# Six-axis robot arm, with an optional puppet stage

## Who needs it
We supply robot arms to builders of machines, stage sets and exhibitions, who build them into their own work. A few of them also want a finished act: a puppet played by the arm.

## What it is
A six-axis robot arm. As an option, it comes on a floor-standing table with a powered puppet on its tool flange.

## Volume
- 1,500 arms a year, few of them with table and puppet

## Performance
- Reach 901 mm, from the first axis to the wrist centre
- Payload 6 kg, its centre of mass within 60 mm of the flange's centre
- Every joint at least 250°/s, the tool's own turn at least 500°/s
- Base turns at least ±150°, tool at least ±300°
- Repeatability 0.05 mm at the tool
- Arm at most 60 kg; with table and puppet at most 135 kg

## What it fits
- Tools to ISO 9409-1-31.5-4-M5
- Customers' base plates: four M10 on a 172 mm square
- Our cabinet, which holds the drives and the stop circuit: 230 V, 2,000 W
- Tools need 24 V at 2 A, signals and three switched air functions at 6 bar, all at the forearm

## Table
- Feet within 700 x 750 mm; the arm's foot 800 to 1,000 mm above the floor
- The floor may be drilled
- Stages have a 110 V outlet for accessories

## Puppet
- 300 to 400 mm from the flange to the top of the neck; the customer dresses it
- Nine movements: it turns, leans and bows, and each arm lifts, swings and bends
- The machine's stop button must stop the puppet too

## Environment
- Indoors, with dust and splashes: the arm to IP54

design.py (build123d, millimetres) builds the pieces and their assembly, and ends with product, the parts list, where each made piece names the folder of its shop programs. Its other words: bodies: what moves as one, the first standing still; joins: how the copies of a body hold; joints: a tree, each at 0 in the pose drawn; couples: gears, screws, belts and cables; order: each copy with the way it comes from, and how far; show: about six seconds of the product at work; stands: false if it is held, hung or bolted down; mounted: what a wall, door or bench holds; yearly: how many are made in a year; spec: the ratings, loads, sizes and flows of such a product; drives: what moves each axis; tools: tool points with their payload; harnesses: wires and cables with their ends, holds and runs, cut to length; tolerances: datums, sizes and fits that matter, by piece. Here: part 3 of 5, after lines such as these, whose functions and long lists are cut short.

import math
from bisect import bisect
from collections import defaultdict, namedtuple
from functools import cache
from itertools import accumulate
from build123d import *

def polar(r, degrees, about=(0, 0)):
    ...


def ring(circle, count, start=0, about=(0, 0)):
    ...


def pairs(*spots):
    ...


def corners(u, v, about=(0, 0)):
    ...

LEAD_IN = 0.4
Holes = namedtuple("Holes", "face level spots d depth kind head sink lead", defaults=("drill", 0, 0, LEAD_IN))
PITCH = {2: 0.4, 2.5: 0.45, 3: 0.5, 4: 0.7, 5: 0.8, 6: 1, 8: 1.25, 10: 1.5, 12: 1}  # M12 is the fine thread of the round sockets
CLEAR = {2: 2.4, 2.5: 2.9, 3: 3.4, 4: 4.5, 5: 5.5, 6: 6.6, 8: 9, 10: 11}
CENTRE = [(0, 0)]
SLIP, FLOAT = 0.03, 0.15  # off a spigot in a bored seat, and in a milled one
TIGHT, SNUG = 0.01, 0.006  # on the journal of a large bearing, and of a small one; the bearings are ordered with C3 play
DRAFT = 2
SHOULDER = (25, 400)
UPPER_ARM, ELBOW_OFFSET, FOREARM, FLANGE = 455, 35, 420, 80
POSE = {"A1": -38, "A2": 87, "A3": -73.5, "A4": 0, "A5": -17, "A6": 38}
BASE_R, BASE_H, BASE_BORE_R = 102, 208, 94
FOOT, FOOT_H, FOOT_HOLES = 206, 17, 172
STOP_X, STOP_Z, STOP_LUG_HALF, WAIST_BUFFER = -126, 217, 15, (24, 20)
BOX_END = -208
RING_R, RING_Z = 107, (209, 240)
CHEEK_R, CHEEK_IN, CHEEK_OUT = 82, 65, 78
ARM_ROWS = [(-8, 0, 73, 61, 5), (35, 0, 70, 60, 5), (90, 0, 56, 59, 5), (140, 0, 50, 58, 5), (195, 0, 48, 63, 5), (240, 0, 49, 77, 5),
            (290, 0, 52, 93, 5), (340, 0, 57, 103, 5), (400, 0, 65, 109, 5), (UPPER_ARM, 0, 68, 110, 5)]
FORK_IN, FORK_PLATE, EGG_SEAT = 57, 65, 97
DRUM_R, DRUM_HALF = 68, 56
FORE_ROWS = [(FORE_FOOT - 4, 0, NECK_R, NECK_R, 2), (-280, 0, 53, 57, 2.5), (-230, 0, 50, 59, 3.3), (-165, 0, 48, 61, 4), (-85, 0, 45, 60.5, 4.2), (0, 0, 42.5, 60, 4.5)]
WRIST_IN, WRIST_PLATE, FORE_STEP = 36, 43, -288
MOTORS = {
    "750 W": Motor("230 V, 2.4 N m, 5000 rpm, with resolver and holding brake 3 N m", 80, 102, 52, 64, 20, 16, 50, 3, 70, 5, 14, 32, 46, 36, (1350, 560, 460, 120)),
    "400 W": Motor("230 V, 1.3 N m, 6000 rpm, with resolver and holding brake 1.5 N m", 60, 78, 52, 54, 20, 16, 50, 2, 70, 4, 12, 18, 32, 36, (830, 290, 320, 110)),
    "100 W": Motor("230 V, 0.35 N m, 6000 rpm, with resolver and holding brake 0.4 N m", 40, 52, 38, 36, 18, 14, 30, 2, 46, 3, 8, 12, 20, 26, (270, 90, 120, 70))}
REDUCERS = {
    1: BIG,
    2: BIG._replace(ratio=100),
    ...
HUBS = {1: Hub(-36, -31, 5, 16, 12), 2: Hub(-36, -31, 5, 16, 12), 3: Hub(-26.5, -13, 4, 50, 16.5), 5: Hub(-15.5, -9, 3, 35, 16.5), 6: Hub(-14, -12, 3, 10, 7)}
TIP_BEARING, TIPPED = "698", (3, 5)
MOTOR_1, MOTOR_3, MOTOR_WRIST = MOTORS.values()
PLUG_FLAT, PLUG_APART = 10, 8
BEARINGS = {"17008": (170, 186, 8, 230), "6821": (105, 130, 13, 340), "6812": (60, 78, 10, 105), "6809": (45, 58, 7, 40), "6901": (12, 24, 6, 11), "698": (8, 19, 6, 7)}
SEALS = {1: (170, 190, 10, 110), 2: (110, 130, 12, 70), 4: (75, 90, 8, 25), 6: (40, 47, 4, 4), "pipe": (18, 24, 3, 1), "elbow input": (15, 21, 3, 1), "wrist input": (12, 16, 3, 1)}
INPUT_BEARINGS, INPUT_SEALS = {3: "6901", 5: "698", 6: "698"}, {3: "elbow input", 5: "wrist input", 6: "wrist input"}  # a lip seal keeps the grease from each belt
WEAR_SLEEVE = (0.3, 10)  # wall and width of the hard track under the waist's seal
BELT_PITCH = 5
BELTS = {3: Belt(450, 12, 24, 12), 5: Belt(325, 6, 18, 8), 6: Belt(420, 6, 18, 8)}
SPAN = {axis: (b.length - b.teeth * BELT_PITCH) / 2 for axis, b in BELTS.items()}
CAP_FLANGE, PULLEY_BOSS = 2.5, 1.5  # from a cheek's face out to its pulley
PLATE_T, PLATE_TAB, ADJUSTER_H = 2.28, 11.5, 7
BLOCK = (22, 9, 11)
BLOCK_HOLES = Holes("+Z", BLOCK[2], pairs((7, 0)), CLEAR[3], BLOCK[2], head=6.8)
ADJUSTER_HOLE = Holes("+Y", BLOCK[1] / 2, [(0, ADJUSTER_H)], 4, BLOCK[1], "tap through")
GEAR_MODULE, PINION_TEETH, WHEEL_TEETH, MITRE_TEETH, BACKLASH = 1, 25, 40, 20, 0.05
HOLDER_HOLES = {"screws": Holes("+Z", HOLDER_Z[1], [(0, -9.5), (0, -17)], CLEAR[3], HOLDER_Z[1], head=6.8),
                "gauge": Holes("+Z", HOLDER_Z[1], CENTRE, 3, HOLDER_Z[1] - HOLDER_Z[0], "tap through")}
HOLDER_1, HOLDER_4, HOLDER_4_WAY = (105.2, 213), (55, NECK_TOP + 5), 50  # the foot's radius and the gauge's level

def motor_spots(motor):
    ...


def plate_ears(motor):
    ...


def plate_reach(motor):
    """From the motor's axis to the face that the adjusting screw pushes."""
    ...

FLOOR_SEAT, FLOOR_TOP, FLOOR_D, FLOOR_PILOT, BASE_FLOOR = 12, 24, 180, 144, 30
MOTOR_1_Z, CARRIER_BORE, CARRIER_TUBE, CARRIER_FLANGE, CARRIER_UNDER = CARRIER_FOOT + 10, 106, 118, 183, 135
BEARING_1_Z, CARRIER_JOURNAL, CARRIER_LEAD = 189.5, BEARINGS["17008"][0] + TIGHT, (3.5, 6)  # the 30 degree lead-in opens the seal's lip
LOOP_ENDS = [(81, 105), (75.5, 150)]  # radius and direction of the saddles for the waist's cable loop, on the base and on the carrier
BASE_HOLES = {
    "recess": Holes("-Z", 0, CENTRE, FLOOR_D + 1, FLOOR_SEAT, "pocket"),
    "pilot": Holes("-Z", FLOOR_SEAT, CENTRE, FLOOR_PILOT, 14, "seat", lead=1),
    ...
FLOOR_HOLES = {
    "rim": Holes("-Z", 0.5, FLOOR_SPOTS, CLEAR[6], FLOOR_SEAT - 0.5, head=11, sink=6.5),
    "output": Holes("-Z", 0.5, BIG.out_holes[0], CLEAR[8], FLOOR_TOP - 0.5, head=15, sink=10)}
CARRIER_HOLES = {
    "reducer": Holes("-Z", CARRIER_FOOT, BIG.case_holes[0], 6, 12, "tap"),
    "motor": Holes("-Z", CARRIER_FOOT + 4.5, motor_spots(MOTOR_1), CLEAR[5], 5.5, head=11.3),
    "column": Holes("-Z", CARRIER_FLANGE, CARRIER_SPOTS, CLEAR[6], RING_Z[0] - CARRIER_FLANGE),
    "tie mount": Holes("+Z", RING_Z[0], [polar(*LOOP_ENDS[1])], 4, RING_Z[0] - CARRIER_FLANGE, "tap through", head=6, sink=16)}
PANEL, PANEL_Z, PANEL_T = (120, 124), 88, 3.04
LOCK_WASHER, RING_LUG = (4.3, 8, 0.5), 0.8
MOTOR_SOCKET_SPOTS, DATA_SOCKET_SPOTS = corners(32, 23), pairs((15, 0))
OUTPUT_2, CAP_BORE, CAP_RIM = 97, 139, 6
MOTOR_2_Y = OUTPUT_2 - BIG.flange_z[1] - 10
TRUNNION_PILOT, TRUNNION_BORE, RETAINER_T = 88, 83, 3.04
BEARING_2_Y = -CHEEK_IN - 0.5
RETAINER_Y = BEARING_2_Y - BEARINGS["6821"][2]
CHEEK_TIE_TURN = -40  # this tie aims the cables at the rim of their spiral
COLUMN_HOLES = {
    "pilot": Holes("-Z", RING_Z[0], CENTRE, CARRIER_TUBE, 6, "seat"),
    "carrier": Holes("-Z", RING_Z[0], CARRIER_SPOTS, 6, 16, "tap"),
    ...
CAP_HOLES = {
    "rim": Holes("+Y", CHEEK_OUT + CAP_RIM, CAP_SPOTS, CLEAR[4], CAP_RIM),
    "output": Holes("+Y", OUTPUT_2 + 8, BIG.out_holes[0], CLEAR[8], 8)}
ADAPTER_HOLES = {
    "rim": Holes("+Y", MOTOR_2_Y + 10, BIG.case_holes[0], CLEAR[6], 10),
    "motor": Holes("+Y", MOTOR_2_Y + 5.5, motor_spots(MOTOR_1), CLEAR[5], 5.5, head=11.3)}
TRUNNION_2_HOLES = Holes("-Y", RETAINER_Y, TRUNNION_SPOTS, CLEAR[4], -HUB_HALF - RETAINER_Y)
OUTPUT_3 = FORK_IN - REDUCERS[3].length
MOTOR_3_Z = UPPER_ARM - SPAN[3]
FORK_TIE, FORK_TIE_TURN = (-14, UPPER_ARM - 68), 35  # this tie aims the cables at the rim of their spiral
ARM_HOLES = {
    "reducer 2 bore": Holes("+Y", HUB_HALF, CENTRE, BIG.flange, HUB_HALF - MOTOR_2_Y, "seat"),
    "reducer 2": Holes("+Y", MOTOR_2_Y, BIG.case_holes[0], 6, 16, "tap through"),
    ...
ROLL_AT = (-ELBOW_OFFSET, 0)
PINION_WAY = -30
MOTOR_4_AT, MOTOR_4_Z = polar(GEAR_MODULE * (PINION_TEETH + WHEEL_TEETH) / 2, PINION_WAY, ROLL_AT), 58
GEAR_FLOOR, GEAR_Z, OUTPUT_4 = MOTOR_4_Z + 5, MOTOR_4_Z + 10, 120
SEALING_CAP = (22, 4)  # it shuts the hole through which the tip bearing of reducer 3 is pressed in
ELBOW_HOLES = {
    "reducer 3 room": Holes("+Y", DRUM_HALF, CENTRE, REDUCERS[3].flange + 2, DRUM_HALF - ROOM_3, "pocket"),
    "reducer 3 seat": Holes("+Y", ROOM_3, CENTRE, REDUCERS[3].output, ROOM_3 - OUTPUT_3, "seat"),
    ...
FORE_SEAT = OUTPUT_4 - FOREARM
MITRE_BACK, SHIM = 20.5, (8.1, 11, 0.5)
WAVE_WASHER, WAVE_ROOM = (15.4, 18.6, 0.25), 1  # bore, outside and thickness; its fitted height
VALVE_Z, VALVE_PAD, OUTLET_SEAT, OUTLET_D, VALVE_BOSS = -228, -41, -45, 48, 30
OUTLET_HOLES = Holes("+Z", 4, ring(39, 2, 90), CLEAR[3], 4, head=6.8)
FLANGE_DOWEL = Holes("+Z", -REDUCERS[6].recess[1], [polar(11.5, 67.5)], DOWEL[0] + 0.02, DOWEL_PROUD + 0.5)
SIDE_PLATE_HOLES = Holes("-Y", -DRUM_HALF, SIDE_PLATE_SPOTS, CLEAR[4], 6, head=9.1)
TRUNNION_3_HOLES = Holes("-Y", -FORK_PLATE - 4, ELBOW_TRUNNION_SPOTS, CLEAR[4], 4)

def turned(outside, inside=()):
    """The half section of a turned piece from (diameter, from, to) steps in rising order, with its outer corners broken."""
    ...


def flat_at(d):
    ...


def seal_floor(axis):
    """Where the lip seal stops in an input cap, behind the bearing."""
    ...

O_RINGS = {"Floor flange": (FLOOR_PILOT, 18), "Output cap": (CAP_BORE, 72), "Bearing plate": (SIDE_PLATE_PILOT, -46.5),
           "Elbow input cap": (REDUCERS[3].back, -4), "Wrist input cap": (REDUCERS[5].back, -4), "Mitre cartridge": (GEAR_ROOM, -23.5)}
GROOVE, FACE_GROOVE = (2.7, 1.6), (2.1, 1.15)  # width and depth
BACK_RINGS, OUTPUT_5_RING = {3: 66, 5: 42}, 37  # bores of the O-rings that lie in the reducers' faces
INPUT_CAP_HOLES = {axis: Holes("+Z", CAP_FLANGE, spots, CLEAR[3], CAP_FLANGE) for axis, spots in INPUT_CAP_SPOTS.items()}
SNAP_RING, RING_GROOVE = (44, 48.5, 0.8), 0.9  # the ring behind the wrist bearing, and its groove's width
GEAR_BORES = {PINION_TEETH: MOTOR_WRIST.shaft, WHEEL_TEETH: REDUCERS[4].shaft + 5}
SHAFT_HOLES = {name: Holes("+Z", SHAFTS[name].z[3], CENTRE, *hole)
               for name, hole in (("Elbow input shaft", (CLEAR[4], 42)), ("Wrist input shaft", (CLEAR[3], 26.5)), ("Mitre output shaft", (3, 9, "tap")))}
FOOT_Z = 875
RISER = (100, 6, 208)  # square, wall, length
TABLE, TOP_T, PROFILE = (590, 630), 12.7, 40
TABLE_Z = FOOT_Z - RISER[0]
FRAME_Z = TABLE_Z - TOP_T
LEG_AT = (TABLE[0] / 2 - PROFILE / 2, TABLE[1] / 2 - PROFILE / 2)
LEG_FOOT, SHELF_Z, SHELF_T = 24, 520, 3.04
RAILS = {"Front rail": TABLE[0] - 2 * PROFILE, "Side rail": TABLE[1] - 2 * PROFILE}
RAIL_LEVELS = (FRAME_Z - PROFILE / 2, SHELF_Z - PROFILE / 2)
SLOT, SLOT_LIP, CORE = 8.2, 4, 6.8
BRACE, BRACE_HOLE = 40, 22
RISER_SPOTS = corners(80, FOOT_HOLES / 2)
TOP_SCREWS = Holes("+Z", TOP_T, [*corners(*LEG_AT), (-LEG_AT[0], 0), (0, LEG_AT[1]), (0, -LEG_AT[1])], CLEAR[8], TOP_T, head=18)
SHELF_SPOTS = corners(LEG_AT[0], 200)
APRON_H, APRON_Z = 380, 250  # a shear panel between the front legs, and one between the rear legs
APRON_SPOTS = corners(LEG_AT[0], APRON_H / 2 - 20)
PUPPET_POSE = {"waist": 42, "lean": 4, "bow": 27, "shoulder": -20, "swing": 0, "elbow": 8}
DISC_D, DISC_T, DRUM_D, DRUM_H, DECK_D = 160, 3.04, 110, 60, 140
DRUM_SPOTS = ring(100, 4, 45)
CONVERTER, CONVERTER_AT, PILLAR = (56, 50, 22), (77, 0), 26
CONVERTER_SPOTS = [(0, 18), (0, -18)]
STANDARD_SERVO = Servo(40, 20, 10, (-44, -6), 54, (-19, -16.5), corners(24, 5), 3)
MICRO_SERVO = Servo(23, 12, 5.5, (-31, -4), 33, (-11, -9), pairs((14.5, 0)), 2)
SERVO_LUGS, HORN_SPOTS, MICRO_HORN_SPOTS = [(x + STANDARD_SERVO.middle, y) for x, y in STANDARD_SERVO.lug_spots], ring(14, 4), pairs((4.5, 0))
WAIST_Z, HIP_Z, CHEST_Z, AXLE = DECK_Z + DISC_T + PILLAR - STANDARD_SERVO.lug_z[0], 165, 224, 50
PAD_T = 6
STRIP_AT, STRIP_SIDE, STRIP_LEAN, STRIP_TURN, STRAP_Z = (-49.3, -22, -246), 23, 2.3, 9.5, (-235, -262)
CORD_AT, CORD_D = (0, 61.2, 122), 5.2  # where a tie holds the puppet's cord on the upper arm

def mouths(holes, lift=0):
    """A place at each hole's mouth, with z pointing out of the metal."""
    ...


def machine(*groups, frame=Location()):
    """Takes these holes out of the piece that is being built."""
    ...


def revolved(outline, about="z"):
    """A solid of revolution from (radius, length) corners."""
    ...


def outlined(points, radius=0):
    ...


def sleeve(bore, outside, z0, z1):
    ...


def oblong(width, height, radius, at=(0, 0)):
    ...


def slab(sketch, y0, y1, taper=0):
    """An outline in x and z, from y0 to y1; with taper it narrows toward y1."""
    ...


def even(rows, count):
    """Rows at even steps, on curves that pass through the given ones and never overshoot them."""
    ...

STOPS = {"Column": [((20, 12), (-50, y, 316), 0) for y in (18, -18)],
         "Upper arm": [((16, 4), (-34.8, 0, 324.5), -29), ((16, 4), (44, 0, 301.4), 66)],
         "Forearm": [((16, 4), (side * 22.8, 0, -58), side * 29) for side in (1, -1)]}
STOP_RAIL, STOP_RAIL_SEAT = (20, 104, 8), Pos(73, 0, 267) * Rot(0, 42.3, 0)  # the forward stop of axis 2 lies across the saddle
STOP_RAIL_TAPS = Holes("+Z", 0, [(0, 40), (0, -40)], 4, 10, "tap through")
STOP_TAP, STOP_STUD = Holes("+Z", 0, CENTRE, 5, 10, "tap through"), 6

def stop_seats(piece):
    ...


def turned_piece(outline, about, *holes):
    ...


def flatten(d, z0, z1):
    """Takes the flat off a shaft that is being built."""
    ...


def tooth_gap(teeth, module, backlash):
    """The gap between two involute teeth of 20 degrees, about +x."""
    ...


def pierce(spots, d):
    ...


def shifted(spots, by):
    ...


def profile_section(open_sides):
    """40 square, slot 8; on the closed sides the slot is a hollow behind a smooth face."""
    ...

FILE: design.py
LEG_HOLES = [Holes("-Y", -PROFILE / 2, [(0, z) for z in RAIL_LEVELS], CLEAR[8], PROFILE),
             Holes("+Z", FRAME_Z, CENTRE, 8, 14.5, "tap"), Holes("-Z", LEG_FOOT, CENTRE, 8, 20, "tap")]
RAIL_HOLES = {"Front rail": [Holes("+Y", PROFILE / 2, CENTRE, 8, 34, "tap through")],
              "Side rail": [Holes(face, side * RAILS["Side rail"] / 2, CENTRE, 8, 23, "tap") for face, side in (("+Z", 1), ("-Z", -1))]}
RAIL_SLOTS = {"Front rail": [270], "Side rail": [90, 270]}


def make_table_leg():
    with BuildPart() as leg:
        with BuildSketch(Plane.XY.offset(LEG_FOOT)):
            add(profile_section(range(0, 360, 90)))
        extrude(amount=FRAME_Z - LEG_FOOT)
        machine(*LEG_HOLES)
    return leg.part


def rail(name):
    with BuildPart() as piece:
        extrude(profile_section(RAIL_SLOTS[name]), amount=RAILS[name] / 2, both=True)
        machine(*RAIL_HOLES[name])
    return piece.part


def make_front_rail():
    return rail("Front rail")


def make_side_rail():
    return rail("Side rail")


RISER_HOLES = [Holes("+Z", RISER[0] / 2, pairs((FOOT_HOLES / 2, 0)), CLEAR[10], RISER[1]), Holes("-Z", -RISER[0] / 2, pairs((RISER_SPOTS[0][0], 0)), CLEAR[10], RISER[1])]


def make_riser_tube():
    side, wall, length = RISER
    with BuildPart() as tube:
        with BuildSketch(Plane.YZ):
            RectangleRounded(side, side, 1.5 * wall)
            RectangleRounded(side - 2 * wall, side - 2 * wall, wall / 2, mode=Mode.SUBTRACT)
        extrude(amount=length / 2, both=True)
        machine(*RISER_HOLES)
    return tube.part


def drum_section():
    with BuildSketch() as tube:
        Circle(DRUM_D / 2)
        pierce(CENTRE, DRUM_D - 5)
        with Locations(*DRUM_SPOTS):
            Circle(4.2)
        pierce(DRUM_SPOTS, 4 - PITCH[4])
    return tube.sketch


DRUM_HOLES = [Holes("+Z", DRUM_H, DRUM_SPOTS, 4, 9, "tap"), Holes("-Z", 0, DRUM_SPOTS, 4, 9, "tap")]


def make_puppet_drum():
    with BuildPart() as drum:
        extrude(drum_section(), amount=DRUM_H)
        machine(*DRUM_HOLES)
    return drum.part


def make_puppet_hand():
    """Wrist at z = 0, fingers up, thumb toward +x; it is the same on both faces, so it serves left and right."""
    with BuildPart() as hand:
        for z, x, wide, thick in ((0, 0, 4.5, 4.2), (7, 0, 5, 3.8), (14, 0.5, 7.5, 3.8), (21, 0, 8.2, 3.2), (25, 0, 7.8, 2.4)):
            with BuildSketch(Plane.XY.offset(z)):
                with Locations((x, 0)):
                    Ellipse(wide, thick)
        loft()
        for x, z, length, lean in ((-5.2, 21, 11, -5), (-1.8, 21, 15, -2), (1.8, 21, 16, 1), (5.2, 21, 14, 4), (4.5, 12, 12, 33)):
            add(Pos(x, 0, z) * Rot(0, lean, 0) * revolved([(0, 0), (2.1, 0), (1.55, length), (0.9, length + 1.1), (0, length + 1.3)]))
        machine(Holes("-Z", 0, CENTRE, 3.2, 10))
    return hand.part


# ---------------------------------------------------------------- bought parts

# Head diameter, head height and key size
HEADS = {"ISO4762": {2: (3.8, 2, 1.5), 2.5: (4.5, 2.5, 2), 3: (5.5, 3, 2.5), 4: (7, 4, 3), 5: (8.5, 5, 4), 6: (10, 6, 5), 8: (13, 8, 6), 10: (16, 10, 8)},
         "ISO7380": {3: (5.7, 1.65, 2), 4: (7.6, 2.2, 2.5), 8: (14, 4.4, 5)},
         "ISO10642": {3: (6.72, 1.86, 2), 4: (8.96, 2.48, 2.5), 5: (11.2, 3.1, 3), 8: (17.92, 4.96, 5)}}
NUTS = {2: (4, 1.6), 3: (5.5, 2.4), 4: (7, 3.2), 10: (16, 8.4)}
LUG_SEAT = LOCK_WASHER[2] + NUTS[4][1]


def screw(standard, d, length):
    across, high, key = HEADS[standard][d]
    r = across / 2
    head = {"ISO4762": [(d / 2, 0), (r, 0), (r, 0.9 * high), (0.9 * r, high)], "ISO7380": [(d / 2, 0), (r, 0), (r, 0.15 * high), (0.85 * r, 0.55 * high), (0.48 * r, high)],
            "ISO10642": [(d / 2, -high), (r, 0)]}[standard]
    with BuildPart() as piece:
        add(revolved([(0, -length), (0.4 * d, -length), (d / 2, 0.1 * d - length), *head, (0, head[-1][1])]))
        with BuildSketch(Plane.XY.offset(head[-1][1])):
            RegularPolygon(key / 2, 6, major_radius=False)
        extrude(amount=-0.55 * high, mode=Mode.SUBTRACT)
    return piece.part


def hexagon(across, z0, z1, bore=0):
    with BuildPart() as piece:
        with BuildSketch(Plane.XY.offset(z0)):
            RegularPolygon(across / 2, 6, major_radius=False)
            if bore:
                pierce(CENTRE, bore)
        extrude(amount=z1 - z0)
    return piece.part


def block(width, depth, radius, z0, z1, at=(0, 0)):
    with BuildPart() as piece:
        with BuildSketch(Plane.XY.offset(z0)):
            add(oblong(width, depth, radius, at))
        extrude(amount=z1 - z0)
    return piece.part


def nut(d):
    return hexagon(NUTS[d][0], 0, NUTS[d][1], d)


def set_screw():
    with BuildPart() as piece:
        add(revolved(turned([(3, -4, 0)])))
        add(hexagon(1.5, -1.5, 0), mode=Mode.SUBTRACT)
    return piece.part


def pin(d, length):
    return revolved(turned([(d, 0, length)]))


def stop_buffer(d, high):
    return revolved(turned([(STOP_TAP.d, -STOP_STUD, 0), (d, 0, high)]))


def stop_rail():
    wide, long, high = STOP_RAIL
    with BuildPart() as pad:
        add(block(wide, long, 3, 0, high))
        fillet(pad.edges().group_by(Axis.Z)[-1], 2)
        machine(Holes("+Z", high, STOP_RAIL_TAPS.spots, CLEAR[4], high, head=8.2, sink=high - 3))
    return pad.part


def snap_ring():
    with BuildPart() as clip:
        add(revolved(sleeve(*SNAP_RING[:2], 0, SNAP_RING[2])))
        add(block(10, 6, 1, 0, 1, (SNAP_RING[0] / 2, 0)), mode=Mode.SUBTRACT)
    return clip.part


def bearing_ring(number, outer):
    """The row of balls is drawn as a ridge on the inner ring, in the outer ring's groove."""
    bore, outside, width, _ = BEARINGS[number]
    r, vee = bore / 2 + 0.16 * (outside - bore) + 0.05 * outer, width / 6
    seat, edge = (outside / 2, outside / 2 - LEAD_IN) if outer else (bore / 2, bore / 2 + LEAD_IN)
    return revolved([(edge, 0), (seat, LEAD_IN), (seat, width - LEAD_IN), (edge, width), (r, width), (r, width / 2 + vee), (r + vee, width / 2), (r, width / 2 - vee), (r, 0)])


def lip_seal(axis):
    # Drawn as fitted: the rubber's oversize in the bore and the lip's preload are left off
    bore, outside, width, _ = SEALS[axis]
    r, rim, thin = bore / 2 + WEAR_SLEEVE[0] * (axis == 1), outside / 2, width / 5
    return revolved([(r + thin, 0), (rim, 0), (rim, width), (rim - thin, width), (rim - thin, thin), (r + 1.8 * thin, thin), (r + thin, 0.8 * width), (r, 0.8 * width), (r, 0.6 * width)])


def sealing_cap():
    """A rubber-clad cup, open toward the grease, with the oversize of DIN 3760."""
    d, high = SEALING_CAP
    return revolved(turned([(d + 0.3, 0, high)], [(d - 2, 0, high - 1), (0, high - 1, high)]))


def wear_sleeve():
    wall, width = WEAR_SLEEVE
    return revolved(sleeve(CARRIER_JOURNAL - 0.09, SEALS[1][0] + 2 * wall, 0, width))


def o_ring(inside, cord):
    """Stretched onto the floor of its groove; the bore squeezes it by a fifth."""
    with BuildPart() as piece:
        Torus(inside / 2 + 0.7 * cord, cord / 2)
    return piece.part


def face_groove(inside, level, way):
    """The groove for an O-ring in a reducer's face."""
    return revolved(sleeve(inside, inside + 2 * FACE_GROOVE[0], level, level + way * FACE_GROOVE[1]))


def wave_washer():
    """Three waves, drawn a tenth into the seat and into the bearing."""
    bore, outside, thick = WAVE_WASHER
    middle = (WAVE_ROOM - thick) / 2
    rims = [Edge.make_spline([Vector(*polar(d / 2, a), middle + (middle + 0.1) * math.cos(math.radians(3 * a))) for a in range(0, 360, 15)], periodic=True) for d in (bore, outside)]
    with BuildPart() as washer:
        add(Solid.extrude(Face.make_surface_from_curves(*rims), (0, 0, thick)))
    return washer.part


def keyed(d, z0, z1):
    """A shaft end: a key on the large motors, a flat on the others. Hubs have the same bore."""
    with BuildPart() as end:
        add(revolved(sleeve(0, d, z0, z1)))
        if d == MOTOR_1.shaft:
            add(block(5, 5, 0.2, z0, z1, (d / 2 - 0.5, 0)))
        else:
            flatten(d, z0, z1)
    return end.part


def motor_taps(m):
    return Holes("+Z", 0, motor_spots(m), m.thread, 2.4 * m.thread, "tap through")


def shaft_taps(m):
    """The large motors have a centre thread to DIN 332."""
    return [Holes("+Z", m.reach, CENTRE, 5, 12.5, "tap")] * (m is MOTOR_1)


def motor_stator(m):
    with BuildPart() as stator:
        with BuildSketch():
            Rectangle(m.side, m.side)
            Circle(m.envelope / 2, mode=Mode.INTERSECT)
        extrude(amount=-m.body)
        add(revolved(turned([(m.pilot - SLIP, -1, m.pilot_h)])))
        add(revolved(sleeve(0, m.shaft + 0.1, -m.body, m.pilot_h)), mode=Mode.SUBTRACT)
        add(revolved(sleeve(0, m.core + 1, -9 - m.core_l, -7)), mode=Mode.SUBTRACT)
        machine(motor_taps(m))
    return stator.part


def motor_rotor(m):
    with BuildPart() as rotor:
        add(revolved(sleeve(0, m.shaft, -m.body - m.brake - m.cap + 4, m.pilot_h + 0.2)))
        add(keyed(m.shaft, m.pilot_h + 0.2, m.reach))
        add(revolved(sleeve(0, m.core, -8 - m.core_l, -8)))
        add(revolved(sleeve(0, m.brake_d - 12, -m.body - 4, -m.body - 1)))  # brake disc
        machine(*shaft_taps(m))
    return rotor.part


def motor_brake(m):
    back = -m.body - m.brake
    return revolved(turned([(m.brake_d, back, -m.body)], [(m.shaft + 2, back, -m.body - 4.3), (m.brake_d - 8, -m.body - 4.3, -m.body)]))


def plug_level(m):
    return -m.body - m.brake - m.cap / 2


def motor_resolver(m):
    """The end cap, with the power and the resolver socket side by side on its flat."""
    top = -m.body - m.brake
    with BuildPart() as cap:
        add(revolved(turned([(min(m.side - 2, 44), top - m.cap, top)], [(0, top - m.cap, top - m.cap + 3), (m.shaft + 1, top - m.cap + 3, top)])))
        add(block(30, 60, 1, top - m.cap, top, (PLUG_FLAT + 15, 0)), mode=Mode.SUBTRACT)
        with BuildSketch(Plane.YZ.offset(PLUG_FLAT)):
            for spot, width in zip(pairs((PLUG_APART, plug_level(m))), (10.4, 13.4)):
                with Locations(spot):
                    Rectangle(width, 7.4)
        extrude(amount=-1, mode=Mode.SUBTRACT)
    return cap.part


def reducer_taps(r):
    level = -r.recess[1] if math.hypot(*r.out_holes[0][0]) < r.recess[0] / 2 else 0
    return (Holes("+Z", level, *r.out_holes, r.disc + level, "tap through"),
            Holes("-Z", -r.length, r.case_holes[0], r.case_holes[1] if r.tapped else CLEAR[r.case_holes[1]], r.length - r.proud, "tap through"))


def race(r, radius):
    """The vee of the crossed-roller bearing."""
    z, size = -r.proud - 0.2 * (r.length - r.proud), min(0.1 * (r.length - r.proud), (r.nose - r.output) / 10)
    return [(radius, z + size), (radius + size, z), (radius, z - size)]


def reducer_housing(axis):
    r = REDUCERS[axis]
    bore, (top, bottom) = r.output / 2 + 0.05, r.flange_z
    steps = [(r.nose, r.proud), (r.nose, top), (r.flange, top), (r.flange, bottom), (r.tail, bottom), (r.tail, r.length)]
    with BuildPart() as housing:
        add(revolved([*(((d - SLIP) / 2, -z) for d, z in dict.fromkeys(steps)), (r.back / 2, -r.length), (r.back / 2, 2.5 - r.length), (bore, 2.5 - r.length),
                      *race(r, bore)[::-1], (bore, -r.proud)]))
        machine(reducer_taps(r)[1])
        if axis in BACK_RINGS:
            add(face_groove(BACK_RINGS[axis], -r.length, 1), mode=Mode.SUBTRACT)
    return housing.part


def reducer_output(axis):
    """Output flange, inner bearing ring and flexspline."""
    r = REDUCERS[axis]
    rim, (recess, deep), stiff = (r.output - SLIP) / 2, r.recess, -max(r.proud + 0.4 * (r.length - r.proud), r.disc + 1)
    with BuildPart() as output:
        add(revolved([(0, 0), (rim, 0), *race(r, rim), (rim, 3 - r.length), (rim - 1, 3 - r.length), (rim - 1, stiff), (rim - 3, stiff), (rim - 3, -r.disc), (0, -r.disc)]))
        machine(Holes("+Z", 0, CENTRE, recess, deep, "seat"), reducer_taps(r)[0])
        if axis in HUBS:
            machine(Holes("+Z", 0, CENTRE, HUBS[axis].hole, r.disc))
        if axis == 5:
            add(face_groove(OUTPUT_5_RING, 0, -1), mode=Mode.SUBTRACT)
        if axis == 6:
            machine(FLANGE_DOWEL)
    return output.part


def hub_hole(axis):
    """The thread, or the hole, for the screw that holds a wave generator."""
    hub = HUBS[axis]
    return Holes("-Z", hub.floor, CENTRE, hub.screw, 10.5, "tap through") if axis in TIPPED else Holes("+Z", hub.top, CENTRE, CLEAR[hub.screw], hub.top - hub.floor)


def wave_generator(axis):
    r = REDUCERS[axis]
    back, (journal, _, width, _) = 3 - r.length, BEARINGS[TIP_BEARING]
    with BuildPart() as generator:
        add(revolved(sleeve(0, r.output - 2.2, back, -r.proud - 0.52 * (r.length - r.proud))))
        if axis in HUBS:
            hub, seat = HUBS[axis], -r.recess[1]
            tip = [(journal + 3, hub.top, seat), (journal + SNUG, seat, seat + width - 0.3)]
            add(revolved(turned([(r.shaft + 10, back, hub.top), *tip * (axis in TIPPED)])))
            add(keyed(r.shaft, -r.length, hub.floor), mode=Mode.SUBTRACT)
            machine(Holes("-Z", back, CENTRE, r.shaft + 0.4, 1.2), hub_hole(axis))
        else:  # the hollow shaft runs in the unit's own two bearings
            add(revolved(sleeve(0, GEAR_BORES[WHEEL_TEETH], GEAR_Z - OUTPUT_4, -r.disc - 1)))
            flatten(GEAR_BORES[WHEEL_TEETH], GEAR_Z - OUTPUT_4, -r.length - 1)
            machine(Holes("+Z", 0, CENTRE, r.shaft, 60))
    return generator.part


def pulley_radius(belt):
    return belt.teeth * BELT_PITCH / (2 * math.pi) - 0.6


def pulley_tap(belt):
    return Holes("+X", pulley_radius(belt), [(0, PULLEY_BOSS + 1 + belt.width / 2)], 3, pulley_radius(belt) - flat_at(belt.bore), "tap through")


def pulley(belt, flanged):
    """The motor's pulley guides the belt; the joint's has no flanges, so that the belt slides onto it."""
    r, start = pulley_radius(belt), PULLEY_BOSS + 1
    with BuildPart() as wheel:
        with BuildSketch(Plane.XY.offset(PULLEY_BOSS)):
            Circle(r)
            with PolarLocations(r, belt.teeth):
                Rectangle(2.4, 2.7, mode=Mode.SUBTRACT)
        extrude(amount=belt.width + 2)
        if flanged:
            add([revolved(sleeve(0, 2 * r + 4, z, z + 1)) for z in (PULLEY_BOSS, start + belt.width)])
        add(revolved(sleeve(0, belt.bore + 3, 0, PULLEY_BOSS)))
        add(keyed(belt.bore, 0, 20), mode=Mode.SUBTRACT)
        machine(pulley_tap(belt), Holes("-Z", 0, CENTRE, belt.bore + 0.1, 1.6))
    return wheel.part


def timing_belt(axis):
    """Round the joint's pulley at the origin and the motor's at -y."""
    belt, r = BELTS[axis], pulley_radius(BELTS[axis])
    with BuildPart() as band:
        with BuildSketch(Plane.XY.offset(PULLEY_BOSS + 1.1)):
            with Locations((0, -SPAN[axis] / 2)):
                SlotCenterToCenter(SPAN[axis], 2 * r + 3, rotation=90)
                SlotCenterToCenter(SPAN[axis], 2 * r, rotation=90, mode=Mode.SUBTRACT)
                with GridLocations(2 * r, BELT_PITCH, 2, int(SPAN[axis] / BELT_PITCH) - 3):  # the teeth in mesh are left off
                    Rectangle(2.4, 2.5)
        extrude(amount=belt.width - 0.2)
    return band.part


MITRE_TAP = Holes("+X", 8, [(0, 15)], 3, 4.5, "tap through")


def mitre_gear():
    """Its cones meet at the origin; a gap lies on +x."""
    cone, inner = GEAR_MODULE * MITRE_TEETH / math.sqrt(2), 0.72
    with BuildPart() as gap:
        for size in (0.6, 1.1):
            with BuildSketch(Plane((0, 0, size * cone * math.sqrt(2)), x_dir=(1, 0, -1), z_dir=(1, 0, 1))):
                add(tooth_gap(MITRE_TEETH * math.sqrt(2), size * GEAR_MODULE, 2 * BACKLASH))
        loft()
    with BuildPart() as gear:
        add(revolved([(0, 8.2), (6.2, 8.2), (10.7 * inner, 9.3 * inner), (10.7, 9.3), (8, 12), (8, 18.5), (5.5, 18.5), (5.5, MITRE_BACK), (0, MITRE_BACK)]))
        with PolarLocations(0, MITRE_TEETH):
            add(gap.part, mode=Mode.SUBTRACT)
        add(keyed(8, 0, MITRE_BACK), mode=Mode.SUBTRACT)
        machine(Holes("+Z", MITRE_BACK, CENTRE, 8.4, 1.2), MITRE_TAP)
    return gear.part


def tie_mount():
    """A saddle for a cable tie; the cable lies along y."""
    with BuildPart() as mount:
        add(block(15, 22, 2, 0, 8))
        with Locations(*[(0, y, 4.5) for y in (7.5, -7.5)]):
            Box(15, 4, 2, mode=Mode.SUBTRACT)
        machine(Holes("+Z", 8, CENTRE, CLEAR[4], 8, head=8.2, sink=5))
    return mount.part


# Sockets stand on the panel's inner face, z = 0, and look out along +z.
MOTOR_SOCKET_TAPS = Holes("+Z", 0, MOTOR_SOCKET_SPOTS, 4, 6, "tap through")
DATA_SOCKET_TAPS = Holes("+Z", 0, DATA_SOCKET_SPOTS, 3, 5, "tap through")
HOOD_EYE, HOOD_GLAND, HOOD_LEAN = 40, 72, 42
DATA_PLUG_L = 70


def motor_socket():
    with BuildPart() as socket:
        add(block(72, 54, 4, -6, 0))
        add(block(55, 39, 3, -12, 18))
        machine(MOTOR_SOCKET_TAPS)
    return socket.part


def motor_plug():
    """The angled hood, with its release buttons and cable gland."""
    with BuildPart() as hood:
        with BuildSketch(Plane.YZ):
            add(outlined([(-30, PANEL_T + 3), (32, PANEL_T + 3), (40, 40), (24, 76), (-12, 80), (-38, 48)]))
            fillet([v for v in vertices() if v.Y > 20], 22)
        extrude(amount=33, both=True)
        fillet([e for face in hood.faces().filter_by(Plane.YZ) for e in face.edges() if e.center().Z > 10], 8)
        add(Pos(0, 0, HOOD_EYE) * Rot(0, 90, 0) * revolved(turned([(14, -37, -35), (26, -35, 35), (14, 35, 37)])))
        add(block(24, 12, 3, 10, 26, (0, 34)))  # the locking key
        gland = Pos(0, 0, HOOD_EYE) * Rot(90 - HOOD_LEAN, 0, 0)
        add(gland * revolved(turned([(34, 20, 52), (26, 52, HOOD_GLAND)])))
        add(gland * hexagon(30, 56, 66))
        add(block(55, 39, 3, 0, 18), mode=Mode.SUBTRACT)
    return hood.part


def data_socket():
    with BuildPart() as socket:
        add(block(37, 22, 5, -5, 0))
        add(block(18, 18, 2, -10, 14))
        machine(DATA_SOCKET_TAPS)
    return socket.part


def data_plug():
    with BuildPart() as hood:
        add(block(26, 26, 4, PANEL_T + 2, 48))
        add(revolved(turned([(19, 47, DATA_PLUG_L)])))
        add(hexagon(22, 53, 64))
        add(block(18, 18, 2, 0, 14), mode=Mode.SUBTRACT)
    return hood.part


def screw_in(thread, length, across, nose, nose_d):
    """A socket, fitting or gauge cartridge: thread below z = 0, hexagon and nose above."""
    with BuildPart() as piece:
        add(revolved(turned([(thread, -length, 1)])))
        add(hexagon(across, 0, 3))
        add(revolved(turned([(nose_d, 2, nose)], [(0, 2, nose - 3), (0.6 * nose_d, nose - 3, nose)])))
    return piece.part

VALVE_TOP, VALVE_RING_Z = 2, -2.2
VALVE_TAPS = Holes("+Z", OUTLET_SEAT - VALVE_PAD, OUTLET_HOLES.spots, 3, 9, "tap through")
AIR_PORTS = Holes("+Z", VALVE_TOP, ring(20, 6), 5, 6, "tap")  # M5 ports to ISO 16030, in the block's own boss; plugged, as the puppet takes no air
EXHAUST_PORT = AIR_PORTS._replace(spots=CENTRE)  # the block gathers its valves' spent air, and lets it out here, outside the forearm


def valve_block():
    with BuildPart() as valves:
        add(block(38, 48, 2, -13, VALVE_TAPS.level))
        add([block(10, 44, 1, -22, -13, (x, 0)) for x in (-12, 0, 12)])
        add(revolved(turned([(VALVE_BOSS - 0.2, -5, VALVE_TOP)])))
        add(revolved(sleeve(VALVE_BOSS - 2.4, VALVE_BOSS + 1, VALVE_RING_Z - 1, VALVE_RING_Z + 1)), mode=Mode.SUBTRACT)
        machine(VALVE_TAPS, AIR_PORTS, EXHAUST_PORT)
    return valves.part


def screw_plug(thread, length, across, high):
    with BuildPart() as plug:
        add(revolved(turned([(thread, -length, 0), (across, 0, high)])))
        add(hexagon(thread / 2, high - 2.5, high), mode=Mode.SUBTRACT)
    return plug.part


def corner_brace():
    """Its faces lie on x = 0 and z = 0."""
    with BuildPart() as brace:
        add(slab(outlined([(0, 0), (BRACE, 0), (BRACE, 6), (6, BRACE), (0, BRACE)]), -14, 14))
        add(slab(oblong(60, 60, 2, (35, 35)), -10, 10), mode=Mode.SUBTRACT)
        machine(Holes("-Z", 0, [(BRACE_HOLE, 0)], CLEAR[8], 5), Holes("-X", 0, [(0, BRACE_HOLE)], CLEAR[8], 5))
    return brace.part


SLOT_NUT_TAP = Holes("+Z", 2, CENTRE, 8, 7, "tap through")


def slot_nut():
    """It bears on z = 0, and the slot runs along x."""
    with BuildPart() as piece:
        add(block(20, 14, 1, -5, 0))
        add(block(20, 7.8, 1, 0, 2))
        machine(SLOT_NUT_TAP)
    return piece.part


def levelling_foot():
    with BuildPart() as foot:
        add(revolved([(0, 0), (40, 0), (40, 5), (20, 5), (10, 15), (4, 15), (4, LEG_FOOT + 16), (0, LEG_FOOT + 16)]))
        add(hexagon(13, LEG_FOOT - 6, LEG_FOOT))
        machine(Holes("+Z", 5, pairs((30, 0)), CLEAR[8], 5))
    return foot.part


# Servos: the horn's face is z = 0, and the case reaches along +x.
SERVOS = {"Waist servo": STANDARD_SERVO, "Body servo": STANDARD_SERVO, "Micro servo": MICRO_SERVO}
HORN_TAPS = {"Waist servo": [Holes("+Z", 0, HORN_SPOTS, 3, 4.5, "tap through")],
             "Body servo": [Holes(face, level, HORN_SPOTS, 3, 4.5, "tap through") for face, level in (("+Z", 0), ("-Z", -AXLE))],
             "Micro servo": [Holes("+Z", 0, [(y, x) for x, y in MICRO_HORN_SPOTS], 2, 3, "tap through")]}


def lug_holes(s):
    return Holes("+Z", s.lug_z[1], shifted(s.lug_spots, (s.middle, 0)), CLEAR[s.screw], s.lug_z[1] - s.lug_z[0])


def servo_case(kind):
    s = SERVOS[kind]
    with BuildPart() as case:
        add(block(s.length, s.width, s.width / 10, *s.z, (s.middle, 0)))
        add(block(s.lug_length, s.width - 2, 2, *s.lug_z, (s.middle, 0)))
        machine(lug_holes(s), Holes("+Z", 0, CENTRE, 5.1, AXLE if kind == "Body servo" else 14.1))
    return case.part


def servo_horn(kind):
    steps = {"Waist servo": [(5, -14, -4.5), (20, -4.5, 0)], "Micro servo": [(5, -14, -3), (13, -3, 0)],
             "Body servo": [(20, -AXLE, 4.5 - AXLE), (5, 4.5 - AXLE, -4.5), (20, -4.5, 0)]}
    return turned_piece(turned(steps[kind]), "z", *HORN_TAPS[kind])


CONVERTER_TAPS = Holes("-Z", 0, CONVERTER_SPOTS, 3, 6, "tap through")


def converter():
    with BuildPart() as case:
        add(block(*CONVERTER[:2], 2, 0, CONVERTER[2]))
        machine(CONVERTER_TAPS)
    return case.part


# The terminal strip lies on the forearm's back: z = 0 is the underside of its pad, and y runs down the forearm.
STRIP_SEAT = Pos(*STRIP_AT) * Rot(0, 0, STRIP_TURN) * Rot(0, STRIP_LEAN, 0) * mouths(Holes("-X", 0, CENTRE, 0, 0))[0]


def terminal_strip():
    return block(2 * STRIP_SIDE, 94, 5, PAD_T, 24, (0, 17))


def cable_strap(rows, z, start, stop, over):
    """A long cable tie, drawn tight round a link from one direction to another, and then over the corners of what it holds."""
    _, _, a, b, n = map(max, zip(*(row for row in even(rows, 600) if abs(row[0] - z) < 2)))
    turns = [t for t in (whole + part for whole in range(-180, 450, 90) for part in (0, 2, 6, *range(13, 80, 8), 84, 88)) if start <= t <= stop]
    rises = [[math.copysign(abs(c) ** (2 / n), c) for c in polar(1, t)] for t in turns]
    with BuildPart() as strap:
        with BuildSketch(Plane.XY.offset(z - 2.3)):
            for off, mode in ((1.4, Mode.ADD), (0.15, Mode.SUBTRACT)):
                hoop = [((a + off - b * math.tan(math.radians(DRAFT)) * abs(v)) * u, (b + off) * v) for u, v in rises]
                with BuildLine():
                    Spline(*hoop)
                    Polyline(hoop[-1], *over(off), hoop[0])
                make_face(mode=mode)
            with Locations(polar(2.6, -50, hoop[[t % 360 for t in turns].index(307)])):
                Rectangle(7, 5, rotation=40)
        extrude(amount=4.6)
    return strap.part


def strip_tie(z):
    return cable_strap(FORE_ROWS, z, -104, 135, lambda off: [tuple(point(STRIP_SEAT, side * (STRIP_SIDE + off), STRIP_AT[2] - z, 24 + off)[:2]) for side in (1, -1)])


def cord_tie():
    return cable_strap(ARM_ROWS, CORD_AT[2], 111, 429, lambda off: [polar(CORD_D / 2 + off, a, CORD_AT) for a in (70, 110)])


# ---------------------------------------------------------------- where everything stands

def upright(frame, face, level, spot=(0, 0)):
    """A frame on a link's side: z out of the face, y up the link."""
    return frame * mouths(Holes(face, level, [spot], 0, 0))[0] * Rot(0, 0, 180 * (face in ("+Y", "-X")))


def point(frame, x=0, y=0, z=0):
    return [round(v, 4) for v in (frame * Pos(x, y, z)).position]


def way(frame, x=0, y=0, z=0):
    return [round(v, 6) for v in (frame * Pos(x, y, z)).position - frame.position]


def rolled(frame, degrees):
    return frame * Rot(0, 0, degrees)


WORLD, OVER = Location(), Rot(180, 0, 0)
BASE = Pos(0, 0, FOOT_Z)
COLUMN = rolled(BASE, POSE["A1"])
CHEEKS = COLUMN * Pos(SHOULDER[0], 0, SHOULDER[1])
ARM = CHEEKS * Rot(0, POSE["A2"], 0)
FORK = ARM * Pos(0, 0, UPPER_ARM)
ELBOW = FORK * Rot(0, POSE["A3"], 0)
FORE = rolled(ELBOW * Pos(-ELBOW_OFFSET, 0, FOREARM), POSE["A4"])
HEAD = FORE * Rot(0, POSE["A5"], 0)
SPINDLE = rolled(HEAD, POSE["A6"])
TOOL = SPINDLE * Pos(0, 0, FLANGE)
BOX = rolled(BASE, 90)
PANEL_FACE = upright(BASE, "-X", BOX_END)
STRIP = FORE * STRIP_SEAT
MOTOR_AT = {1: rolled(COLUMN * Pos(0, 0, MOTOR_1_Z) * OVER, 180), 2: rolled(upright(ARM, "+Y", MOTOR_2_Y), 180), 3: rolled(upright(ARM, "+Y", FORK_PLATE, (0, MOTOR_3_Z)), -90),
            4: ELBOW * Pos(*MOTOR_4_AT, MOTOR_4_Z), 5: rolled(upright(FORE, "+Y", WRIST_PLATE, (0, -SPAN[5])), 180), 6: upright(FORE, "-Y", -WRIST_PLATE, (0, -SPAN[6]))}
WAIST = rolled(TOOL * Pos(0, 0, WAIST_Z), PUPPET_POSE["waist"])
HIPS = WAIST * Pos(0, 0, HIP_Z - WAIST_Z)
SPINE = HIPS * Rot(0, PUPPET_POSE["lean"], 0)
RIBS = SPINE * Pos(0, 0, CHEST_Z - HIP_Z)
TORSO = RIBS * Rot(PUPPET_POSE["bow"], 0, 0)
LEAN_SERVO = Plane((0, -AXLE / 2, 0), x_dir=(0, 0, -1), z_dir=(0, -1, 0)).location
BOW_SERVO = Plane((AXLE / 2, 0, 0), x_dir=(0, 1, 0), z_dir=(1, 0, 0)).location
UP, DOWN = [0, 0, 1], [0, 0, -1]

places, bodies, joins, joints, couples, drives, standard, servo_at = defaultdict(list), {"stand": []}, [], [], [], [], {}, {}


def copy_of(piece, body, place):
    places[piece].append(place)
    bodies.setdefault(body, []).append(name := f"{piece}-{len(places[piece])}")
    return name


def put(copies, coming, travel=120):
    return {"put": copies, "from": coming, "travel": travel}


def fit(piece, body, at, coming=None, travel=120, into=None, by="press"):
    """A step that puts copies of one piece; unless told otherwise they come along their own z."""
    at = at if isinstance(at, list) else [at]
    copies = [copy_of(piece, body, place) for place in at]
    joins.extend([name, into, by] for name in copies if into)
    return put(copies, coming or way(at[0], z=1), travel)


def group(name, steps, coming, travel=150):
    return [{"group": name, "steps": steps}, put(["@" + name], coming, travel)]


def screws(kind, d, length, body, frame, holes, lift=0):
    """Screws in these holes, each with a locking patch to DIN 267-28; lift is what they clamp above the holes' face."""
    piece = f"{kind} screw M{d}x{length} nylon patch"
    standard[piece] = ({"Cap": "ISO4762", "Button": "ISO7380", "Countersunk": "ISO10642"}[kind], d, length)
    return fit(piece, body, [frame * mouth for mouth in mouths(holes, lift - holes.sink)], travel=length + 2)


def round_corner(step, out, aside):
    """The same step for a piece that is first brought in from the side."""
    return {"put": step["put"], "path": [[out * v for v in step["from"]], aside]}


def on_top(spots, level=0):
    return Holes("+Z", level, spots, 0, 0)


def beneath(spots, level=0):
    return Holes("-Z", level, spots, 0, 0)


def grub(body, frame, d, z):
    return fit("Set screw nylon patch", body, frame * Pos(flat_at(d) + 4, 0, z) * Rot(0, 90, 0), travel=25)


def tie_post(body, frame, hole, length, *path):
    """path: the way out of the casting, in the link's own directions."""
    post = copy_of("Tie post", body, frame * mouths(hole, -hole.depth)[0] * OVER)
    return [{"put": [post], "path": [way(frame, *move) for move in path]}, screws("Cap" if hole.sink else "Countersunk", 4, length, body, frame, hole)]


def tie_mount_steps(body, seat):
    return [fit("Tie mount", body, seat), screws("Button", 4, 10, body, seat, on_top(CENTRE, 3))]


def gauge(piece, body, frame, hole):
    return fit(piece, body, frame * mouths(hole)[0], travel=20)


def held_gauge(body, seat):
    return [fit("Gauge holder", body, seat, travel=20), screws("Countersunk", 3, 10, body, seat, HOLDER_HOLES["screws"]), gauge("Gauge cartridge", body, seat, HOLDER_HOLES["gauge"])]


def grease_plug(body, frame, port):
    return fit("Port plug", body, frame * mouths(port, -port.sink)[0], travel=20)


def hub_screw(axis, body, frame, hole=None):
    return screws("Cap", HUBS[axis].screw, HUBS[axis].length, body, frame, hole or hub_hole(axis))


def buffers(piece, body, frame):
    return [fit("Stop buffer {}x{}".format(*size), body, frame * seat, travel=30) for (size, *_), seat in zip(STOPS[piece], stop_seats(piece))]


def with_o_ring(piece, body, frame, along, coming):
    """along turns z onto the piece's axis. The ring is stretched, and grips its groove all round."""
    d, z = O_RINGS[piece]
    return [fit(piece, body, frame), fit(f"O-ring {d - 4}x2", body, frame * along * Pos(0, 0, z), coming, 30, f"{piece}-1")]


def bearing(number, at, inner, outer, coming):
    """inner, outer: the body and the copy that each ring is pressed to; an outer ring on a wave washer slides, and has none."""
    rings = [copy_of(f"Bearing {number} {ring_name} ring", body, at) for ring_name, (body, _) in (("inner", inner), ("outer", outer))]
    # The inner ring is pressed on; the outer one is pushed into an H7 seat with retaining compound
    joins.extend([name, seat, "press"] for name, (_, seat) in zip(rings, (inner, outer)) if seat)
    return put(rings, coming, 80)


def motor(axis, size, body, turn=0, travel=160):
    at = MOTOR_AT[axis]
    copies = [copy_of(f"Motor {size} {part}", body, at) for part in ("stator", "brake", "resolver")] + [copy_of(f"Motor {size} rotor", f"rotor {axis}", rolled(at, turn))]
    hinge(f"motor {axis}", body, f"rotor {axis}", at)
    return put(copies, way(at, z=-1), travel)


def reducer(axis, housing, output, generator, coming):
    """Each part is given as (body, place)."""
    parts = {"housing": housing, "flexspline": output, "wave generator": generator}
    return put([copy_of(f"Reducer {axis} {part}", *where) for part, where in parts.items()], coming)


def tipped_reducer(axis, fixed, moving, level, coming, bolts):
    """A belt-driven reducer with its O-rings, the bolts of its output and the bearing for its hub's tip. fixed, moving: (body, frame) of the two links.
    The bearing is pressed in last, by both rings: the link then holds the output, and a mandrel backs the hub through the reducer's open back."""
    still, turning = (upright(frame, "-Y", level) for _, frame in (fixed, moving))
    unit = reducer(axis, (fixed[0], still), (moving[0], turning), (f"input {axis}", rolled(still, 180)), coming)
    _, output, generator = unit["put"]
    tip = bearing(TIP_BEARING, turning * Pos(0, 0, -REDUCERS[axis].recess[1]), (f"input {axis}", generator), (moving[0], output), way(turning, z=1))
    rings = [fit(f"O-ring {BACK_RINGS[axis]}x1.5", fixed[0], still * Pos(0, 0, FACE_GROOVE[1] / 2 - REDUCERS[axis].length), way(still, z=-1), 20)]
    if axis == 5:
        rings.append(fit(f"O-ring {OUTPUT_5_RING}x1.5", moving[0], turning * Pos(0, 0, -FACE_GROOVE[1] / 2), travel=20))
    return [*group(f"reducer {axis}", [unit, *rings], coming, 120), bolts, tip]


def hinge(name, on, moves, frame, axis=(0, 0, 1), travel=None, pose=0):
    joints.append({"name": name, "type": "hinge", "on": on, "moves": moves, "at": point(frame), "axis": way(frame, *axis), **({"range": [end - pose for end in travel]} if travel else {})})


def table_steps():
    legs, aprons = corners(*LEG_AT), []
    under = RAIL_LEVELS[0] - PROFILE / 2
    along_x = [rolled(Pos(x - math.copysign(PROFILE / 2, x), y, under), 180 * (x > 0)) * OVER for x, y in legs]
    along_y = [rolled(Pos(x, y - math.copysign(PROFILE / 2, y), under), -math.copysign(90, y)) * OVER for x, y in legs]
    on_rail, on_leg = Pos(BRACE_HOLE, 0, 0), Pos(0, 0, BRACE_HOLE) * Rot(0, 90, 0)
    steps = [fit("Levelling foot", "stand", [Pos(*leg) for leg in legs]), fit("Table leg", "stand", [Pos(*leg) for leg in legs]),
             fit("Slot nut", "stand", [brace * on_leg * Pos(0, 0, -SLOT_LIP) for brace in along_x + along_y], UP)]
    for apron in (upright(WORLD, face, side * TABLE[1] / 2, (0, APRON_Z)) for face, side in (("+Y", 1), ("-Y", -1))):
        steps += [fit("Slot nut", "stand", [rolled(apron * Pos(*spot, -SLOT_LIP), 90) for spot in row], UP, FRAME_Z) for row in (APRON_SPOTS[2:], APRON_SPOTS[:2])]
        aprons += [fit("Apron", "stand", apron), screws("Button", 8, 12, "stand", apron, on_top(APRON_SPOTS, SHELF_T))]

    def rail_with_nuts(piece, at, seats):
        first = fit(piece, "stand", at)
        nuts = [fit("Slot nut", "stand", seat * Pos(0, 0, -SLOT_LIP), way(at, z=math.copysign(1, (at.inverse() * seat).position.Z))) for seat in seats]
        return group(first["put"][0].lower(), [first, *nuts], UP, 300)

    for z in RAIL_LEVELS[::-1]:
        for x in (LEG_AT[0], -LEG_AT[0]):
            seats = [rolled(Pos(*spot, SHELF_Z), 90) for spot in SHELF_SPOTS] if z < SHELF_Z else [*(brace * on_rail for brace in along_y), rolled(Pos(*TOP_SCREWS.spots[4], FRAME_Z), 90)]
            steps += rail_with_nuts("Side rail", Pos(x, 0, z) * Rot(90, 0, 0), [seat for seat in seats if seat.position.X * x > 0])
        steps += [screws("Button", 8, 60, "stand", WORLD, Holes(face, side * TABLE[1] / 2, pairs((LEG_AT[0], z)), 0, 0)) for face, side in (("+Y", 1), ("-Y", -1))]
        if z < SHELF_Z:
            steps += [fit("Shelf", "stand", Pos(0, 0, SHELF_Z), travel=300), screws("Button", 8, 12, "stand", WORLD, on_top(SHELF_SPOTS, SHELF_Z + SHELF_T))]
    for y in (LEG_AT[1], -LEG_AT[1]):
        steps += rail_with_nuts("Front rail", Pos(0, y, RAIL_LEVELS[0]) * Plane.YZ.location, [brace * on_rail for brace in along_x if brace.position.Y * y > 0])
    for brace in along_x + along_y:
        outward = way(brace, y=-math.copysign(100, brace.inverse().position.Y))
        steps += [round_corner(fit("Corner brace", "stand", brace, way(brace, 1, 0, 1)), 5, outward),
                  *(round_corner(screws("Button", 8, 16, "stand", brace * seat, on_top(CENTRE, 5)), 55, outward) for seat in (on_rail, on_leg))]
    top = Pos(0, 0, FRAME_Z)
    return steps + [
        fit("Table top", "stand", top),
        screws("Countersunk", 8, 25, "stand", top, TOP_SCREWS._replace(spots=TOP_SCREWS.spots[:4])),
        screws("Countersunk", 8, 22, "stand", top, TOP_SCREWS._replace(spots=TOP_SCREWS.spots[4:5])),
        screws("Countersunk", 8, 40, "stand", top, TOP_SCREWS._replace(spots=TOP_SCREWS.spots[5:])),
        fit("Riser tube", "stand", [Pos(0, y, TABLE_Z + RISER[0] / 2) for y in (FOOT_HOLES / 2, -FOOT_HOLES / 2)]),
        round_corner(screws("Cap", 10, 30, "stand", top, beneath(RISER_SPOTS)), 80, [0, -450, 0]),
        fit("Nut M10", "stand", [Pos(*spot, TABLE_Z + RISER[1]) for spot in RISER_SPOTS], travel=20),
        *aprons]


def waist_steps():
    drive_face = Pos(0, 0, FLOOR_TOP) * OVER
    anchor, saddle = (rolled(link, turn) * Pos(r, 0, z) * side for link, (r, turn), z, side in zip((BASE, COLUMN), LOOP_ENDS, (BASE_FLOOR, CARRIER_FLANGE), (WORLD, OVER)))
    column = [
        fit("Motor carrier", "column", COLUMN),
        fit("Wear sleeve", "column", COLUMN * Pos(0, 0, RING_Z[0] - 0.5 - WEAR_SLEEVE[1]), into="Motor carrier-1"),
        *(round_corner(step, 25, way(saddle, x=80)) for step in tie_mount_steps("column", saddle)),
        motor(1, "750 W", "column"),
        screws("Countersunk", 5, 16, "column", COLUMN, CARRIER_HOLES["motor"]),
        reducer(1, ("column", COLUMN * drive_face), ("stand", BASE * drive_face), ("rotor 1", rolled(COLUMN * drive_face, 180)), DOWN),
        screws("Cap", 6, 22, "column", COLUMN, CARRIER_HOLES["reducer"], 12),
        hub_screw(1, "rotor 1", COLUMN * drive_face),
        fit("Column", "column", COLUMN),
        *buffers("Column", "column", COLUMN),
        fit("Stop rail", "column", COLUMN * STOP_RAIL_SEAT, travel=30),
        screws("Button", 4, 10, "column", COLUMN * STOP_RAIL_SEAT, STOP_RAIL_TAPS, 3),
        screws("Cap", 6, 40, "column", COLUMN, CARRIER_HOLES["column"])]
    base = [
        fit("Base", "stand", BASE),
        *tie_mount_steps("stand", anchor),
        *group("floor flange", with_o_ring("Floor flange", "stand", BASE, WORLD, UP), DOWN),
        bearing("17008", BASE * Pos(0, 0, BEARING_1_Z), ("column", "Motor carrier-1"), ("stand", "Base-1"), UP),
        fit("Lip seal 1", "stand", BASE * Pos(0, 0, BASE_H) * OVER, UP, into="Base-1"),
        *group("column", column, UP, 220),
        screws("Cap", 8, 30, "stand", BASE, FLOOR_HOLES["output"]),
        screws("Cap", 6, 16, "stand", BASE, FLOOR_HOLES["rim"])]  # last, when the upper bearing has centred the flange
    feet, bolts = BASE_HOLES["foot bolts"], []
    for spot in feet.spots:
        bolts += [round_corner(fit("Washer M10", "stand", BASE * Pos(*spot, feet.depth)), 20, [*spot, 0]),
                  round_corner(screws("Cap", 10, 35, "stand", BASE, on_top([spot], feet.depth + 2)), 42, [*spot, 0])]
    return [
        *group("base", base, UP),
        *bolts,
        fit("Nut M10", "stand", [BASE * Pos(*spot, -RISER[1]) * OVER for spot in feet.spots], travel=20),
        fit("Waist stop buffer", "stand", BASE * mouths(BASE_HOLES["stop"])[0], travel=40),
        screws("Cap", 10, 40, "stand", BASE, BASE_HOLES["stop"], WAIST_BUFFER[1]),
        *held_gauge("stand", upright(BASE, "+Y", HOLDER_1[0], (0, HOLDER_1[1])))]


def shoulder_steps():
    left, right = way(ARM, y=1), way(ARM, y=-1)
    drive = [
        fit("Motor adapter", "upper arm", ARM),
        motor(2, "750 W", "upper arm"),
        screws("Countersunk", 5, 16, "upper arm", ARM, ADAPTER_HOLES["motor"]),
        reducer(2, ("upper arm", upright(ARM, "+Y", OUTPUT_2)), ("column", upright(CHEEKS, "+Y", OUTPUT_2)), ("rotor 2", rolled(upright(ARM, "+Y", OUTPUT_2), 180)), left),
        hub_screw(2, "rotor 2", upright(ARM, "+Y", OUTPUT_2))]
    cap = [*with_o_ring("Output cap", "column", CHEEKS, Rot(-90, 0, 0), right), fit("Lip seal 2", "column", upright(CHEEKS, "+Y", CHEEK_IN + 1), right, into="Output cap-1")]
    return [
        *group("upper arm", [fit("Upper arm", "upper arm", ARM), *buffers("Upper arm", "upper arm", ARM), *tie_post("upper arm", ARM, ARM_HOLES["tie post"], 16, (0, 5, -30), (0, 160, 0))], UP, 200),
        *group("drive 2", drive, left, 200),
        screws("Cap", 6, 35, "upper arm", ARM, ADAPTER_HOLES["rim"], 12),
        *group("output cap", cap, left),
        fit("Shoulder trunnion", "upper arm", ARM, right),
        bearing("6821", upright(ARM, "-Y", BEARING_2_Y), ("upper arm", "Shoulder trunnion-1"), ("column", "Column-1"), right),
        fit("Bearing retainer", "upper arm", upright(ARM, "-Y", RETAINER_Y)),
        screws("Button", 4, 25, "upper arm", ARM, TRUNNION_2_HOLES, RETAINER_T),
        screws("Cap", 8, 25, "column", CHEEKS, CAP_HOLES["output"]),
        screws("Cap", 4, 16, "column", CHEEKS, CAP_HOLES["rim"]),
        gauge("Long gauge cartridge", "column", COLUMN, COLUMN_HOLES["gauge"]),
        *tie_mount_steps("column", rolled(COLUMN * mouths(COLUMN_HOLES["tie mount"])[0], CHEEK_TIE_TURN))]


def input_steps(axis, joint, body, face):
    """The cap, seals, outer bearing, shaft and pulley that bring a belt's drive into a reducer. With the tip's bearing, this one straddles the wave generator."""
    out, back, number, turning = way(face, z=1), way(face, z=-1), INPUT_BEARINGS[axis], f"input {axis}"
    hinge(turning, body, turning, face)
    spindle = [fit(f"{joint} input shaft", turning, face),
               bearing(number, face * Pos(0, 0, CAP_FLANGE - BEARINGS[number][2]), (turning, f"{joint} input shaft-1"), (body, f"{joint} input cap-1"), out)]
    parts = [
        *with_o_ring(f"{joint} input cap", body, face, WORLD, back),
        fit(f"Lip seal {INPUT_SEALS[axis]}", body, face * Pos(0, 0, seal_floor(axis) + SEALS[INPUT_SEALS[axis]][2]) * OVER, out, into=f"{joint} input cap-1"),
        *group(f"spindle {axis}", spindle, out),
        *pulley_steps("Plain pulley", BELTS[axis], turning, face)]
    return [*group(turning, parts, out), screws("Button", 3, 8, body, face, INPUT_CAP_HOLES[axis]), hub_screw(axis, turning, face, SHAFT_HOLES[f"{joint} input shaft"])]


def pulley_steps(kind, belt, body, face):
    seat = face * Pos(0, 0, CAP_FLANGE)
    return [fit(f"{kind} {belt.teeth}", body, seat), grub(body, seat, belt.bore, pulley_tap(belt).spots[0][1])]


def belt_steps(axis, joint, size, body, face):
    """A motor on its sliding plate, its belt and its tension screw; face is the cheek's face at the joint."""
    m, out, seat = MOTORS[size], way(face, z=1), face * Pos(0, -SPAN[axis])
    stand = seat * Pos(0, plate_reach(m) + 9)
    unit = [motor(axis, size, body), fit(f"{joint} motor plate", body, seat), screws("Button", m.thread, 2 * m.thread + 2, body, seat, motor_taps(m), PLATE_T),
            *pulley_steps("Pulley", BELTS[axis], f"rotor {axis}", MOTOR_AT[axis])]
    tensioner = [fit("Tension block", body, stand), fit("Nut M4", body, stand * mouths(ADJUSTER_HOLE)[0]), screws("Cap", 4, 20, body, stand, ADJUSTER_HOLE, 11 - BLOCK[1] / 2)]
    return [*group(f"motor {axis}", unit, out), screws("Cap", 4, 10, body, seat, on_top(plate_ears(m), PLATE_T)),
            *group(f"tensioner {axis}", tensioner, out), screws("Countersunk", 3, 16, body, stand, BLOCK_HOLES),
            {"put": [copy_of(f"Belt {axis}", body, face * Pos(0, 0, CAP_FLANGE))], "in_place": "wound"}]  # looped round the motor's pulley, then slid onto the plain one

def elbow_steps():
    left, right, up = way(ARM, y=1), way(ARM, y=-1), way(ELBOW, z=1)
    pinion, wheel = (rolled(ELBOW * Pos(*spot, GEAR_Z), PINION_WAY) for spot in (MOTOR_4_AT, ROLL_AT))
    roll = ELBOW * Pos(*ROLL_AT, OUTPUT_4)
    roll_motor = [motor(4, "100 W", "elbow", PINION_WAY), fit("Roll pinion", "rotor 4", pinion), grub("rotor 4", pinion, MOTOR_WRIST.shaft, -4)]
    roll_reducer = [reducer(4, ("elbow", roll), ("forearm", FORE * Pos(0, 0, FORE_SEAT)), ("input 4", rolled(roll, PINION_WAY)), up),
                    fit("Roll wheel", "input 4", wheel, way(ELBOW, z=-1)), grub("input 4", wheel, GEAR_BORES[WHEEL_TEETH], 10)]
    hinge("input 4", "elbow", "input 4", roll)
    elbow = [
        fit("Elbow housing", "elbow", ELBOW),
        *tie_post("elbow", ELBOW, ELBOW_HOLES["tie post"], 20, (8, -5, 0), (0, -100, 0)),
        *tipped_reducer(3, ("upper arm", FORK), ("elbow", ELBOW), OUTPUT_3, left, screws("Countersunk", 5, 16, "elbow", ELBOW, ELBOW_HOLES["reducer 3"])),
        fit("Sealing cap", "elbow", ELBOW * mouths(ELBOW_HOLES["sealing cap"], -SEALING_CAP[1])[0], into="Elbow housing-1"),
        fit("Lip seal pipe", "elbow", ELBOW * Pos(*ROLL_AT, GEAR_FLOOR - SEALS["pipe"][2]), into="Elbow housing-1"),  # it keeps the spur gears' 20 g of grease in
        {"group": "motor 4", "steps": roll_motor}, {"put": ["@motor 4"], "path": [way(ELBOW, z=-31), way(ELBOW, y=-120)]},
        screws("Cap", 3, 10, "elbow", ELBOW, ELBOW_HOLES["motor"]),
        *group("reducer 4", roll_reducer, up),
        screws("Cap", 4, 20, "elbow", ELBOW, ELBOW_HOLES["reducer 4"], 10),
        grease_plug("elbow", ELBOW, ELBOW_HOLES["grease port"]),
        *group("bearing plate", with_o_ring("Bearing plate", "elbow", ELBOW, Rot(-90, 0, 0), left), right),
        screws("Countersunk", 4, 12, "elbow", ELBOW, SIDE_PLATE_HOLES),
        bearing("6812", upright(ELBOW, "-Y", 10 - DRUM_HALF), ("upper arm", "Elbow trunnion-1"), ("elbow", "Bearing plate-1"), right)]
    face = upright(FORK, "+Y", FORK_PLATE)
    return [
        *group("elbow", elbow, way(ARM, z=1), 220),
        *input_steps(3, "Elbow", "upper arm", face),
        screws("Cap", 4, 10, "upper arm", ARM, ARM_HOLES["reducer 3"]),
        fit("Elbow trunnion", "upper arm", FORK, right),
        screws("Button", 4, 10, "upper arm", FORK, TRUNNION_3_HOLES),
        gauge("Medium gauge cartridge", "upper arm", ARM, ARM_HOLES["gauge"]),
        *tie_mount_steps("upper arm", rolled(ARM * mouths(ARM_HOLES["tie mount"])[0], FORK_TIE_TURN)),
        *belt_steps(3, "Elbow", "400 W", "upper arm", face)]
